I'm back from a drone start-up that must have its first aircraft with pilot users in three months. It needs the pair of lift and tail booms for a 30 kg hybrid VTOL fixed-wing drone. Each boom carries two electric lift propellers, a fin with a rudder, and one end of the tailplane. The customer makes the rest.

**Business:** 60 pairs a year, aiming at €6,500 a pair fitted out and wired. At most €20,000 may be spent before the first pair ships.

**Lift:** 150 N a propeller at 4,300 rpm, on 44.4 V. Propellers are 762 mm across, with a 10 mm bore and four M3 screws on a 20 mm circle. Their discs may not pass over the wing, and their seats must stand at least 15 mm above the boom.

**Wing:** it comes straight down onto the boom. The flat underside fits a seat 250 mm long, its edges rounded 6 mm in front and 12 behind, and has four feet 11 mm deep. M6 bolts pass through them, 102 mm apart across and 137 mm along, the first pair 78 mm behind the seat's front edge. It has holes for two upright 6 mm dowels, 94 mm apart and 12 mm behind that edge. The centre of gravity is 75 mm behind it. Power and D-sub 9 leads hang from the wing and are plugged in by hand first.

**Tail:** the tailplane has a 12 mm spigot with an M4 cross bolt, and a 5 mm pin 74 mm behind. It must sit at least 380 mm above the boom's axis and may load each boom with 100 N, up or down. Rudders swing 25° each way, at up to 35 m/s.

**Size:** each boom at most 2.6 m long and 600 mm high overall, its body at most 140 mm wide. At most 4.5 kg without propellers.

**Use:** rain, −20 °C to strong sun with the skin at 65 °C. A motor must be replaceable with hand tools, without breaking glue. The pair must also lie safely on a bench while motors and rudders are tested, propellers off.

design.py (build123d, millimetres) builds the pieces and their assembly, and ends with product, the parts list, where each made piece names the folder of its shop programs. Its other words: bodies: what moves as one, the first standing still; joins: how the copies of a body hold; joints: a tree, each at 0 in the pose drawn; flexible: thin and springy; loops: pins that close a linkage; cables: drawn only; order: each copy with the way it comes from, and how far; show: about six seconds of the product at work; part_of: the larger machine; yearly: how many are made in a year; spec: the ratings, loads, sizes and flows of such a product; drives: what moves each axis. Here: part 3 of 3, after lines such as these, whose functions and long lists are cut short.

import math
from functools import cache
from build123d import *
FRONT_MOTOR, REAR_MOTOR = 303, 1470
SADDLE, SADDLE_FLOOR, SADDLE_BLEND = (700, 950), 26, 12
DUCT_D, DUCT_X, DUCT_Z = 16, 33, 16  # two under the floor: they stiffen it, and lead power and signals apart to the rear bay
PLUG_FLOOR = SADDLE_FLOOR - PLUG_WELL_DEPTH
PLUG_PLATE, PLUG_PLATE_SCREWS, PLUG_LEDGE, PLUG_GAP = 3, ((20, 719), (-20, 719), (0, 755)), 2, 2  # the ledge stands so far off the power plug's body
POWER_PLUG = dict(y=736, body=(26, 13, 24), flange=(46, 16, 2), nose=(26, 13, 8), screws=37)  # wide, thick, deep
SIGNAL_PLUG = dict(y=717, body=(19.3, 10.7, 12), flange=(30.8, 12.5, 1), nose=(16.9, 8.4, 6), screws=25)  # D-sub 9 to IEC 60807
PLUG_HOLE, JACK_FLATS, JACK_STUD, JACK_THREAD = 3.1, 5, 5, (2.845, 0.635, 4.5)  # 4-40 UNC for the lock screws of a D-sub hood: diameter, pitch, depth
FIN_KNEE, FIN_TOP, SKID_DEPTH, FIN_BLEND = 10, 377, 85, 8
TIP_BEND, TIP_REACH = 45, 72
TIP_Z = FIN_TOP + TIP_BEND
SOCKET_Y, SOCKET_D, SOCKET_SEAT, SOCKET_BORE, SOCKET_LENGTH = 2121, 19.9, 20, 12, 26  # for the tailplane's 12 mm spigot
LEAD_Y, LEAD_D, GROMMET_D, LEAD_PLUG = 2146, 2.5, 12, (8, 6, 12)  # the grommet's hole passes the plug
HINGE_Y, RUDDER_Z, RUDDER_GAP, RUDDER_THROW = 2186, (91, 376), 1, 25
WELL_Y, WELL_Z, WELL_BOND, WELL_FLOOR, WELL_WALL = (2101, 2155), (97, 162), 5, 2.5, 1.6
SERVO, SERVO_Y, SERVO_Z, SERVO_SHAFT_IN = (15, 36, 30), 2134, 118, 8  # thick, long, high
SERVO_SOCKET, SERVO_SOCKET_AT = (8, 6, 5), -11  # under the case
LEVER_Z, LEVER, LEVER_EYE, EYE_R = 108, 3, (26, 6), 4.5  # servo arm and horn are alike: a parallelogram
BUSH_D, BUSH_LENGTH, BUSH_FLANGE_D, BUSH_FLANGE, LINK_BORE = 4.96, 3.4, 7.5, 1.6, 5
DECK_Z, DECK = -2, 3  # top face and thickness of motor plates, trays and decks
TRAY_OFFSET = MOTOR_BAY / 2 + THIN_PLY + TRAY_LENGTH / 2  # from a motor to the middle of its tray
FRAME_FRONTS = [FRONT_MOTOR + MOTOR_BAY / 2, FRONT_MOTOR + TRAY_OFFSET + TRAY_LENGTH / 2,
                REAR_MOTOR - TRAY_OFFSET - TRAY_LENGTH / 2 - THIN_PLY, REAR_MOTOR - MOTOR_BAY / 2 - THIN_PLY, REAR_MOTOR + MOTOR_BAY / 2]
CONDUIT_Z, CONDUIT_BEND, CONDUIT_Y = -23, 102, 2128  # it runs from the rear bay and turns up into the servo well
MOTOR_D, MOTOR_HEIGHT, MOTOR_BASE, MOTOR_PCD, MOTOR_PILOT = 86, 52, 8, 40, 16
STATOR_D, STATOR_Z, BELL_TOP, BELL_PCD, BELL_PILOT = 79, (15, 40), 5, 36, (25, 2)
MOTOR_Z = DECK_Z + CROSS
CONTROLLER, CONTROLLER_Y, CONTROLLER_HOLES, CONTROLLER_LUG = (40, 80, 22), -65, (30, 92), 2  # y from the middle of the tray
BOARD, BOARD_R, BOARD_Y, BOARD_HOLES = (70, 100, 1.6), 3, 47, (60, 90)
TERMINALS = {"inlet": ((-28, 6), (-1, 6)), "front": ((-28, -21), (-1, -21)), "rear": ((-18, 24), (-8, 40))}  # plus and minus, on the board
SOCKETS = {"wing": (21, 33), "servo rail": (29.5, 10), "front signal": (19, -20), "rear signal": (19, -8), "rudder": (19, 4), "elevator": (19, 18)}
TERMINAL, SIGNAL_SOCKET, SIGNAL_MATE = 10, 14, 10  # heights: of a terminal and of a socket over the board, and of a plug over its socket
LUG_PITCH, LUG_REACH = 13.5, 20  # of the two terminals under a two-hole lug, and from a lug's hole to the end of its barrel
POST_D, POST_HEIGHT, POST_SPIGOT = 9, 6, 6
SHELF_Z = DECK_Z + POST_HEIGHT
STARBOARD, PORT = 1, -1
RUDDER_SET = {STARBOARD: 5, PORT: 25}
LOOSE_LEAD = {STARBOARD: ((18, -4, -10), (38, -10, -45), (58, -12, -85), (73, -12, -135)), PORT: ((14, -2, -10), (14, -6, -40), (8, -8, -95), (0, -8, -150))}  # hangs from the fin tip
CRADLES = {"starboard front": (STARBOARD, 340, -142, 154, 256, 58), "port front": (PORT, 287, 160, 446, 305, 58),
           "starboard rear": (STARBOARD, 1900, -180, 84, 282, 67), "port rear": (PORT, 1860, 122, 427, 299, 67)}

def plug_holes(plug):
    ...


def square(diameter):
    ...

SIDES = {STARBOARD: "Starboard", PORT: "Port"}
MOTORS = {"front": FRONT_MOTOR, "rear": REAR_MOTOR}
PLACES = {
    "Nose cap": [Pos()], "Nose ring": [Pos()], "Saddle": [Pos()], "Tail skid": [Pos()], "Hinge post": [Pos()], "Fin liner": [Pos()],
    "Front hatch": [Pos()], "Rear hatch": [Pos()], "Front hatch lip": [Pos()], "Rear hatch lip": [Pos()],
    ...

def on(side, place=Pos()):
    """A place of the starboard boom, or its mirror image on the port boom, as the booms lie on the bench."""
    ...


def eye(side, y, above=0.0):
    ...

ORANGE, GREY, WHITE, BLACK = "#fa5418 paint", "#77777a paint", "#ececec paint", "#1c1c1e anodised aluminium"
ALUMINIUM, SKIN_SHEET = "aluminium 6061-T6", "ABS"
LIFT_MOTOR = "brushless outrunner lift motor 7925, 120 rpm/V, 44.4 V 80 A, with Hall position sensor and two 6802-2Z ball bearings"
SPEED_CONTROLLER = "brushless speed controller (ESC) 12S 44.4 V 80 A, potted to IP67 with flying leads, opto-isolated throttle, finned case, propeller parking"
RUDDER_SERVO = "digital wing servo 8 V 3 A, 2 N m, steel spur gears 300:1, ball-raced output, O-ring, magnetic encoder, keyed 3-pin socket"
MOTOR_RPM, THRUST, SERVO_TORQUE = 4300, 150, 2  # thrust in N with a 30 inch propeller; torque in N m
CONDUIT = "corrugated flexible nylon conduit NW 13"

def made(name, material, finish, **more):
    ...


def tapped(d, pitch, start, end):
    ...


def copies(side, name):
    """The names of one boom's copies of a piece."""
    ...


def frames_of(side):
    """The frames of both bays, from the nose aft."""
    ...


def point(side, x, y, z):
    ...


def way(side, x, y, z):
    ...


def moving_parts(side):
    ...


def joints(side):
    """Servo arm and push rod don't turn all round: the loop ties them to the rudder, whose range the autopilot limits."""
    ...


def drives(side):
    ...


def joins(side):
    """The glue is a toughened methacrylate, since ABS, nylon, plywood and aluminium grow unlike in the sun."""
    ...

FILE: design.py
# Supply rails, from the aircraft through the two plugs in the saddle; cells, cell protection and fuses belong to the fuselage
#   44.4 V (12 cells), 50 A in hover and 160 A peak a boom: anti-spark power plug of 180 A, 6 AWG pair, two 85 A terminals for each pole of the distribution board (J1 and J11, J2 and J12).
#   8 V, 6 A peak, from the aircraft's redundant servo regulators: signal plug, lead of four 22 AWG cores (two for each pole), J10. Its ground is kept apart from the motors' return.
#   Both throttles, both servo signals and the rail's voltage: signal plug, screened lead of five 24 AWG cores, J5.
#   The wing's D-sub hood is locked to two jack posts by its screws.
# Front lift motor: three 12 AWG phase leads and a Hall lead from the front speed controller (80 A), fed by a 10 AWG pair from the 85 A terminals J3 and J13; throttle from J6.
# Rear lift motor: the same from the rear speed controller, fed from J4 and J14 through one duct under the saddle, laced to ring frame and tray; throttle from J7, through the other.
# Rudder servo with its encoder: 22 AWG lead from J8, through the throttle's duct, laced under the rear tray, and through the boom conduit into the servo well.
# Elevator servo, in the tailplane: 22 AWG lead from J9, the same way, and on through the fin conduit and out of the tip. Both leads are drawn in with their plugs on, from hatch and well.
# Stop: pulling the aircraft's arming plug cuts the 44.4 V rail; the board pulls each throttle line low, so a lost signal stops the motors. There are no brakes or fans.
# Power leads end in booted lugs that lie flat on their terminals; a controller's plus is M4 and its minus M5, so they can't be crossed. J5 to J10 take sealed and latched plugs.
# Phase leads meet in bullets under silicone sleeves, tied down at both ends, Hall leads in a sealed plug. The leads run straight where lugs and plugs sit, but these aren't drawn
def cables(side):
    def cable(d, colour, *spots):
        spots = [Vector(spot) for spot in spots]
        steps = [b - a for a, b in zip(spots, spots[1:])]
        runs = [step.normalized() for step in steps]
        bends = [(a / a.length ** 2 + b / b.length ** 2).normalized() for a, b in zip(steps, steps[1:])]
        first, last = (runs[k] * 2 * runs[k].dot(bends[k]) - bends[k] for k in (0, -1))  # each end is an arc
        ways = [first, *bends, last]
        for k, (a, b) in enumerate(zip(runs, runs[1:])):
            if a == b:  # a straight run keeps its heading to both ends
                ways[k] = ways[k + 2] = a
        return {"d": d, "finish": f"{colour} rubber", "through": [["booms", point(side, *spot), way(side, *heading)] for spot, heading in zip(spots, ways)]}

    board_y, board_z = FRONT_MOTOR + TRAY_OFFSET + BOARD_Y, SHELF_Z + BOARD[2]
    front, rear = FRONT_MOTOR + TRAY_OFFSET + CONTROLLER_Y, REAR_MOTOR - TRAY_OFFSET - CONTROLLER_Y
    reach, level = CONTROLLER[1] / 2, SHELF_Z + 9
    bay, far_bay = FRAME_FRONTS[1], FRAME_FRONTS[2]

    def lug(name, pole, d, aft):
        """From a terminal along its lug, aft (1) or forward (-1)."""
        x, y = TERMINALS[name][pole]
        return [(x, board_y + y + aft * run, board_z + TERMINAL + d / 2) for run in (0, LUG_REACH / 2, LUG_REACH)]

    def rise(name, radius, heading, aside=0.0):
        """Up from a socket through its plug, and a quarter turn; the heading is in degrees from aft, toward the middle of the board."""
        (x, y), level_way = SOCKETS[name], Vector(0, 1, 0).rotate(Axis.Z, heading)
        mouth = Vector(x + aside, board_y + y, board_z + SIGNAL_SOCKET)
        arc = [mouth + level_way * radius * (1 - math.cos(turn)) + (0, 0, SIGNAL_MATE + radius * math.sin(turn)) for turn in map(math.radians, (0, 30, 60, 90))]
        return [mouth, (mouth + arc[0]) / 2, *arc, *(arc[-1] + level_way * run for run in (1, 2))]

    def along(x, z, start, end):
        return [(x, y, z) for y in (start, start + 10, end - 10, end)]

    def in_duct(x, z=DUCT_Z - 2):
        return along(x, z, SADDLE[0], SADDLE[1])

    def to_well(x):
        """Through the signal duct, down through the rear tray and along its underside, and on in the boom conduit."""
        bend = [(x, CONDUIT_Y - CONDUIT_BEND * (1 - math.sin(turn)), CONDUIT_Z + CONDUIT_BEND * (1 - math.cos(turn))) for turn in map(math.radians, range(10, 91, 10))]
        return [(x + 14, bay - 28, 38), (x + 23, bay, 31), (x + 32, bay + 28, 20), *in_duct(DUCT_X + x + 1, DUCT_Z + 1), (x + 24, far_bay, 10), (x + 18, far_bay + 70, 3), (x + 8, far_bay + 105, -4),
                *along(x, DECK_Z - DECK - 3, far_bay + 140, rear + reach), *along(x, CONDUIT_Z, FRAME_FRONTS[3] - 7, CONDUIT_Y - CONDUIT_BEND), *bend]

    out = []
    # The 44.4 V rail: from the plug under the ring frame's bar and up through the tray to the board, and on to each speed controller
    outlet, low = POWER_PLUG["y"] - POWER_PLUG["body"][1] / 2, PLUG_FLOOR - POWER_PLUG["body"][2] + 6
    climbs = ((-12, bay - 9, -19), (-17, bay - 18, -4), (-24, bay - 32, 10), (-28, bay - 54, 18.5)), ((2, bay - 9, -19), (1, bay - 18, -4), (1, bay - 32, 11), (1, bay - 54, 18.5))
    for pole, (colour, s) in enumerate((("red", -1), ("black", 1))):
        inlet = 8 * s - 9  # where the front controller's lead leaves its potting
        ahead = lug("front", pole, 5, -1)
        x, _, z = ahead[-1]
        out += [cable(8, colour, (6 * s, outlet, low), (6 * s, outlet - 14, low), (6 * s, bay + 38, low + 4), (6 * s - 2, bay + 9, -39), *climbs[pole], *lug("inlet", pole, 8, 1)[::-1]),
                cable(5, colour, *ahead, *((x + (inlet - x) * share, front + reach + run, z + (level - z) * share) for run, share in ((21, 0.2), (10, 0.8), (0, 1)))),
                cable(5, colour, *lug("rear", pole, 5, 1), (4 * s - 15, bay - 20, 19), (3 * s - 22, bay, 19), (3 * s - 31, bay + 28, 15), *in_duct(2.7 * s - DUCT_X),
                      (3 * s - 16, far_bay, 6), (3 * s - 8, far_bay + 58, 1), (4 * s, rear - reach - 50, 6), (4 * s, rear - reach - 8, level), (4 * s, rear - reach, level))]
    # Three phases and the Hall lead of each motor
    for motor, controller, s in ((FRONT_MOTOR, front, 1), (REAR_MOTOR, rear, -1)):
        for x, d, colour in ((-7, 4, "black"), (-2, 4, "red"), (3, 4, "yellow"), (8, 2, "grey")):
            base = motor + s * math.sqrt((STATOR_D / 2) ** 2 - x ** 2)
            out.append(cable(d, colour, (x, base, MOTOR_Z + 4), (x, motor + s * 47, MOTOR_Z + 4), (x, motor + s * 62, MOTOR_Z + 7), (x, controller - s * (reach + 14), level), (x, controller - s * reach, level)))
    # The three cores of the rudder servo's lead
    for x, colour in ((-1.5, "brown"), (0, "red"), (1.5, "orange")):
        foot = x - 1.7, SERVO_Y + SERVO_SOCKET_AT
        out.append(cable(1.4, colour, *rise("rudder", 10, 25, x), (11 + x, bay - 66, 40), *to_well(foot[0]), (foot[0], CONDUIT_Y - 1, WELL_Z[0] - 3), (*foot, WELL_Z[0] + 9), (*foot, SERVO_Z - SERVO_SOCKET[2])))
    # The wing's signal and servo supply leads, both throttle leads and the elevator lead
    outlet, low = SIGNAL_PLUG["y"] - SIGNAL_PLUG["body"][1] / 2, PLUG_FLOOR - SIGNAL_PLUG["body"][2] + 4
    elbow = [(side * TIP_BEND * (1 - math.cos(turn)), LEAD_Y, FIN_TOP + TIP_BEND * math.sin(turn)) for turn in map(math.radians, range(0, 91, 15))]
    return [*out,
            cable(4, "grey", (0, outlet, low), (0, outlet - 10, low), (5, bay + 28, -41), (12, bay, -24), (16, bay - 17, -3), (19, bay - 25, 19), (21, bay - 36, 36), *rise("wing", 13, 0)[::-1]),
            cable(4, "grey", (5, outlet, low), (5, outlet - 10, low), (11, bay + 28, -41), (18, bay, -24), (23, bay - 17, -3), (27, bay - 29, 20), (29, bay - 50, 37), *rise("servo rail", 13, 0)[::-1]),
            cable(LEAD_D, "white", *rise("front signal", 10, 180), (16, front + reach + 25, 31), (12, front + reach + 11, level + 3), (11, front + reach, level)),
            cable(LEAD_D, "white", *rise("rear signal", 10, 35), (5, bay - 76, 40), (7, bay - 28, 36), (16, bay, 28), (28, bay + 28, 16), *in_duct(DUCT_X - 1, DUCT_Z - 4), (16, far_bay, 18), (10, rear - reach - 40, level), (10, rear - reach, level)),
            cable(LEAD_D, "white", *rise("elevator", 10, 12), *to_well(2.5),
                  (2, CONDUIT_Y + 2, WELL_Z[0] - 4), (1, CONDUIT_Y + 8, WELL_Z[0] + 6), (side, LEAD_Y - 1, WELL_Z[0] + 14), (side * 5, LEAD_Y + 2, SERVO_Z + 8), (side * 3, LEAD_Y + 1, WELL_Z[1] - 16), (0, LEAD_Y, WELL_Z[1]), (0, LEAD_Y, WELL_Z[1] + 12),
                  (0, LEAD_Y, FIN_TOP - 12), *elbow, (side * (TIP_REACH - 8), LEAD_Y, TIP_Z), (side * (TIP_REACH + 4), LEAD_Y, TIP_Z), *((side * (TIP_REACH + x), LEAD_Y + y, TIP_Z + z) for x, y, z in LOOSE_LEAD[side]))]

def boom_order(side):
    """Frames, decks and longerons key into one stiff skeleton, which sets the motor axes, wing bolts and tail, and is cured first.
    The outer shell is bonded to it, located by the saddle's rim, and then the inner shell, both in the trimming cradles at 20 C, where all pieces have their drawn sizes; then the boom is fitted out."""
    name, of = SIDES[side].lower(), lambda *pieces: [copy for piece in pieces for copy in copies(side, piece)]
    up, down, ahead, astern, inboard = (0, 0, 1), (0, 0, -1), (0, -1, 0), (0, 1, 0), (side, 0, 0)
    put = lambda items, source, travel: {"put": items, "from": way(side, *source), "travel": travel}
    group = lambda part, first, *steps: {"group": f"{name} {part}", "steps": [{"put": first}, *steps]}
    built = lambda *parts: [f"@{name} {part}" for part in parts]

    def radial(piece, first, last, travel):
        normals = [Plane(place).z_dir for place in PLACES[piece]]
        return [put([copy], (side * n.X, n.Y, n.Z), travel) for copy, n in list(zip(of(piece), normals))[first:last]]

    frames, nuts, posts = frames_of(side), of("Wing bolt nut"), of("Tray post")
    steps = [group("nose ring", of("Nose ring"), *radial("Insert", 0, 4, 10)),
             group("front lip", of("Front hatch lip"), *radial("Insert", 4, 10, 10)),
             group("rear lip", of("Rear hatch lip"), *radial("Insert", 10, 16, 10)),
             group("servo well", of("servo well"), *radial("Insert", 16, 23, 25)),
             group("wing seat", of("Saddle"), put(of("Wing dowel"), up, 20), *radial("Insert", 26, 29, 80)),
             group("plug plate", of("Plug plate"), put(of("Power plug", "Signal plug"), up, 30), put(of("Plug screw, thread lock", "Jack post, thread lock"), up, 20))]
    for k, (end, toward, away, near, middle, far) in enumerate((("front", ahead, astern, *frames[:3]), ("rear", astern, ahead, *frames[:2:-1]))):
        four = slice(4 * k, 4 * k + 4)
        steps += [group(f"{end} plate", [of("Motor plate")[k]], put(of("Clinch nut")[four], down, 10)),
                  group(f"{end} bay", [of("Tray")[k]], put(posts[8 * k:8 * k + 8], up, 10), put([middle], toward, 10), put([far], away, 10), put(built(f"{end} plate"), toward, 10), put([near], toward, 10)),
                  group(f"{end} saddle frame", [of("Saddle frame")[k]], put(nuts[2 * k:2 * k + 2], astern, 20)),
                  group(f"{end} lift unit", [of("Lift motor stator")[k], of("Lift motor bell")[k], *of("Lift motor bearing")[2 * k:2 * k + 2]], put([of("Motor cross")[k]], down, 10),
                        put(of("Motor screw, thread lock")[four], down, 20), put([of("Propeller hub")[k]], up, 10), put(of("Hub screw, thread lock")[four], up, 55))]
    return [*steps,
            group("fin tip", of("fin tip"), *radial("Insert", 23, 26, 20), put(of("Tip rib"), inboard, 10), put(of("Tailplane socket"), inboard, 30), put(of("Tailplane bolt, thread lock"), down, 25)),
            group("fin frame", of("Fin spar"), put(built("servo well"), astern, 10), put(of("Lower fin rib", "Upper fin rib"), astern, 10), put(of("Hinge post"), astern, 10),
                  put(built("fin tip"), up, 60), put(of("Spar screw, thread lock"), ahead, 12), {"put": of("Fin conduit"), "in_place": "threaded"}),
            group("skeleton", built("front bay"), put(of("Front deck"), astern, 10), put(built("front saddle frame"), astern, 10), put(of("Middle deck"), astern, 10), put(built("rear saddle frame"), astern, 10),
                  put(of("Rear deck"), astern, 10), put(built("rear bay"), astern, 10), put(built("wing seat"), up, 130), put(of("Keel longeron"), down, 70), put(of("Front tail former", "Rear tail former"), up, 20),
                  put(of("Side longeron")[:1], inboard, 60), put(of("Side longeron")[1:], (-side, 0, 0), 60), put(of("Spine longeron"), up, 20), put(built("fin frame"), astern, 20), {"put": of("Boom conduit"), "in_place": "threaded"},
                  *radial("Stringer", 0, 8, 10)),
            group("rudder", of("Rudder"), {**put(of("Rudder horn"), (side * math.cos(math.radians(RUDDER_SET[side])), -math.sin(math.radians(RUDDER_SET[side])), 0), 30)}),
            group("inner half", of("inner shell"), put(of("Stringer")[9::2], (-side, 0, 0), 40)),
            group("boom", of("outer shell"), put(of("Stringer")[8::2], inboard, 40), *(put(built(part), inboard, 130) for part in ("skeleton", "nose ring", "front lip", "rear lip")), put(of("Crown strip", "Fin liner", "Tail skid"), inboard, 80),
                  put(built("inner half"), inboard, 130), put(of("Grommet"), inboard, 10), put(of("Elevator plug"), down, 20),
                  put(built("front lift unit"), up, 100), put(built("rear lift unit"), up, 100), put(of("Cross bolt, thread lock"), up, 100),
                  put(built("plug plate"), up, 100), put(of("Plug plate screw, thread lock"), up, 80),
                  put(of("Speed controller"), up, 90), put(of("Controller screw, thread lock"), up, 90), put(of("Distribution board"), up, 90), put(of("Board screw, thread lock"), up, 90),
                  put(of("Servo case", "Servo arm"), inboard, 40), put(of("Servo screw, thread lock"), inboard, 30),
                  put(built("rudder"), astern, 40), put(of("Hinge wire"), up, 340), put(of("Wire screw, thread lock"), up, 25), put(of("Push rod"), inboard, 20), put(of("Link bush"), up, 10), put(of("Link screw, thread lock"), up, 15),
                  put(of("servo cover"), inboard, 40), *radial("Servo cover screw, thread lock", 0, 4, 12), put(of("Front hatch", "Rear hatch"), up, 70), put(of("Nose cap"), ahead, 30), *radial("Skin screw, thread lock", 0, 16, 12))]


def run_up(turns, rudders):
    """Diagonal rotors turn the same way; the rudders move together, to so many degrees from neutral."""
    move = {f"{name.lower()} {end} rotor": 360 * turns * side * sense for side, name in SIDES.items() for end, sense in zip(MOTORS, (1, -1))}
    return {**move, **{f"{name.lower()} rudder": side * RUDDER_SET[side] + rudders for side, name in SIDES.items()}}


product = {
    "name": "Twin lift and tail booms of a hybrid VTOL fixed-wing drone",
    "part_of": "hybrid VTOL fixed-wing drone of 30 kg",
    "yearly": 60,
    "pieces": {
        **{key: value for name in SIDES.values() for key, value in {
            **made(f"{name} outer shell", SKIN_SHEET, ORANGE), **made(f"{name} inner shell", SKIN_SHEET, ORANGE),
            **made(f"{name} fin tip", "PA12", ORANGE), **made(f"{name} servo well", "PA12", "dark grey plastic"), **made(f"{name} servo cover", "PA12", "#c4c4bc paint"),
            **made(f"{name} front cradle", "foam", "#2c2a2b rubber"), **made(f"{name} rear cradle", "foam", "#2c2a2b rubber")}.items()},
        **made("Nose cap", "PA12", ORANGE), **made("Front hatch", "PA12", ORANGE), **made("Rear hatch", "PA12", ORANGE),
        **made("Tail skid", "PA12", ORANGE), **made("Hinge post", "PA12", ORANGE), **made("Rudder", "PA12", ORANGE), **made("Saddle", "PA12", WHITE),
        **made("Nose ring", "PA12", "dark grey plastic"), **made("Front hatch lip", "PA12", "dark grey plastic"), **made("Rear hatch lip", "PA12", "dark grey plastic"), **made("Fin liner", "PA12", "dark grey plastic"),
        **made("Nose frame", "plywood", GREY), **made("Bay frame", "plywood", GREY), **made("Ring frame", "plywood", GREY), **made("Tray", "plywood", GREY), **made("Tip rib", "plywood", WHITE),
        **made("Saddle frame", "plywood", "plywood"), **made("Front tail former", "plywood", "plywood"), **made("Rear tail former", "plywood", "plywood"),
        **made("Fin spar", "plywood", "plywood"), **made("Lower fin rib", "plywood", "plywood"), **made("Upper fin rib", "plywood", "plywood"),
        **made("Front deck", "plywood", "plywood"), **made("Middle deck", "plywood", "plywood"), **made("Rear deck", "plywood", "plywood"),
        **made("Crown strip", SKIN_SHEET, "black plastic"), **made("Stringer", SKIN_SHEET, "black plastic"),
        **made("Side longeron", ALUMINIUM, "aluminium"), **made("Keel longeron", ALUMINIUM, "aluminium"), **made("Spine longeron", ALUMINIUM, "aluminium"),
        **made("Plug plate", ALUMINIUM, "aluminium", threads=[tapped(3, 0.5, (x, y, PLUG_PLATE), (x, y, 0)) for x, y in plug_holes(POWER_PLUG) + plug_holes(SIGNAL_PLUG)]),
        **made("Motor plate", ALUMINIUM, "aluminium"), **made("Motor cross", ALUMINIUM, "aluminium"), **made("Push rod", ALUMINIUM, "aluminium"),
        **made("Propeller hub", ALUMINIUM, BLACK),
        **made("Rudder horn", ALUMINIUM, "aluminium", threads=[tapped(3, 0.5, (*LEVER_EYE, LEVER), (*LEVER_EYE, 0))]),
        **made("Wing bolt nut", ALUMINIUM, "aluminium"),
        **made("Tray post", ALUMINIUM, "aluminium", threads=[tapped(3, 0.5, (0, 0, POST_HEIGHT), (0, 0, -DECK))]),
        **made("Tailplane socket", ALUMINIUM, "aluminium", threads=[tapped(4, 0.7, (0, -SOCKET_BORE / 2, SOCKET_LENGTH / 2), (0, -SOCKET_D / 2, SOCKET_LENGTH / 2))]),
        **made("Link bush", "stainless steel 303", "stainless steel"), **made("Hinge wire", "stainless spring steel 301", "stainless steel"),
        **made("Distribution board", "FR4", "green plastic"),
        "Lift motor stator": {"bought": LIFT_MOTOR, "finish": "copper", "material": "steel", "grams": 410, "threads": [tapped(4, 0.7, (x, y, 0), (x, y, MOTOR_BASE)) for x, y in square(MOTOR_PCD)]},
        "Lift motor bell": {"bought": LIFT_MOTOR, "finish": BLACK, "material": "aluminium", "grams": 250,
                            "threads": [tapped(3, 0.5, (x, y, MOTOR_HEIGHT), (x, y, MOTOR_HEIGHT - BELL_TOP)) for x, y in square(BELL_PCD)]},
        "Lift motor bearing": {"bought": LIFT_MOTOR, "finish": "steel", "material": "steel", "grams": 7},
        "Speed controller": {"bought": SPEED_CONTROLLER, "finish": BLACK, "material": "aluminium", "grams": 105},
        "Servo case": {"bought": RUDDER_SERVO, "finish": BLACK, "material": "aluminium", "grams": 38},
        "Servo arm": {"bought": RUDDER_SERVO, "finish": BLACK, "material": "aluminium", "grams": 4,
                      "threads": [tapped(3, 0.5, (0, math.hypot(*LEVER_EYE), LEVER_Z + LEVER - SERVO_Z), (0, math.hypot(*LEVER_EYE), LEVER_Z - SERVO_Z))]},
        "Power plug": {"bought": "anti-spark panel connector, 2 poles, 8 mm contacts with side entry, 180 A peak", "finish": "black plastic", "material": "PA6", "grams": 26},
        "Signal plug": {"bought": "D-sub 9 panel connector, 5 A a pin", "finish": "zinc steel", "material": "steel", "grams": 7},
        "Jack post, thread lock": {"bought": "D-sub jack post (female screwlock), 4-40 UNC, M3 stud", "finish": "stainless steel", "material": "stainless steel", "grams": 1,
                                   "threads": [{**tapped(3, 0.5, (0, 0, 0), (0, 0, -JACK_STUD)), "male": True},
                                               tapped(*JACK_THREAD[:2], (0, 0, SIGNAL_PLUG["nose"][2]), (0, 0, SIGNAL_PLUG["nose"][2] - JACK_THREAD[2]))]},
        "Grommet": {"bought": "split rubber strain-relief grommet that grips a 2.5 mm lead, for a 12 mm hole in a 4 mm panel", "finish": "white rubber", "material": "rubber EPDM", "grams": 0.8},
        "Elevator plug": {"bought": "keyed 3-pin servo plug", "finish": "white plastic", "material": "PA6", "grams": 1},
        "Boom conduit": {"bought": f"{CONDUIT}, 0.8 m", "finish": "black plastic", "material": "PA6", "grams": 24, "flexible": True},
        "Fin conduit": {"bought": f"{CONDUIT}, 0.31 m", "finish": "black plastic", "material": "PA6", "grams": 9, "flexible": True},
        "Wing dowel": {"bought": "ISO2338 6x20", "finish": "stainless steel"},
        "Clinch nut": {"bought": "CLINCH M4"}, "Insert": {"bought": "INSERT M3x4"},
        "Tailplane bolt, thread lock": {"bought": "ISO7380 M4x20", "finish": "stainless steel"}, "Spar screw, thread lock": {"bought": "ISO7380 M3x8", "finish": "stainless steel"},
        # Near the skin the thread lock is a dry nylon patch on the screw, since liquid locker would craze ABS
        "Skin screw, thread lock": {"bought": "ISO7380 M3x6", "finish": ORANGE},
        **{name: {"bought": "ISO7380 M3x6", "finish": "stainless steel"} for name in ("Servo cover screw, thread lock", "Servo screw, thread lock", "Plug screw, thread lock")},
        "Wire screw, thread lock": {"bought": "ISO4026 M3x4", "finish": "stainless steel"},
        **{f"{name}, thread lock": {"bought": "ISO4762 M3x8", "finish": "stainless steel"} for name in ("Hub screw", "Controller screw", "Board screw", "Link screw", "Plug plate screw")},
        "Cross bolt, thread lock": {"bought": "ISO4762 M4x10", "finish": "stainless steel"}, "Motor screw, thread lock": {"bought": "ISO4762 M4x14", "finish": "stainless steel"},
    },
    "bodies": {"booms": ["Starboard outer shell-1"], **moving_parts(STARBOARD), **moving_parts(PORT)},
    "joins": [*joins(STARBOARD), *joins(PORT)],
    "joints": [*joints(STARBOARD), *joints(PORT)],
    "loops": [{"between": [f"{name.lower()} push rod", f"{name.lower()} rudder"], "at": list(on(side, eye(side, HINGE_Y, BUSH_LENGTH / 2)).position), "axis": way(side, 0, 0, 1)} for side, name in SIDES.items()],
    "drives": [*drives(STARBOARD), *drives(PORT)],
    "cables": [*cables(STARBOARD), *cables(PORT)],
    "order": [*boom_order(STARBOARD), *boom_order(PORT), {"put": [f"{name.capitalize()} cradle-1" for name in CRADLES]},
              *({"put": [f"@{name.lower()} boom"], "from": way(side, 0, 0, 1), "travel": 320} for side, name in SIDES.items())],
    # The bench check before the propellers go on: all four motors run up while the rudders sweep from end to end.
    "show": [{"move": run_up(turns, rudders), "seconds": 1.5, "steady": True} for turns, rudders in ((2, -RUDDER_THROW), (6, RUDDER_THROW), (10, -RUDDER_THROW), (12, 0))],
    "spec": {"grams": 2 * 3400 + 1900, "volts": 44.4, "use": "aircraft, outdoor", "rpm": MOTOR_RPM,
             "loads": [*({"on": hub, "newtons": THRUST, "way": way(side, 0, 0, 1)} for side in SIDES for hub in copies(side, "Propeller hub")),
                       *({"joint": f"{name.lower()} rudder", "newton_metres": SERVO_TORQUE} for name in SIDES.values())]},
}
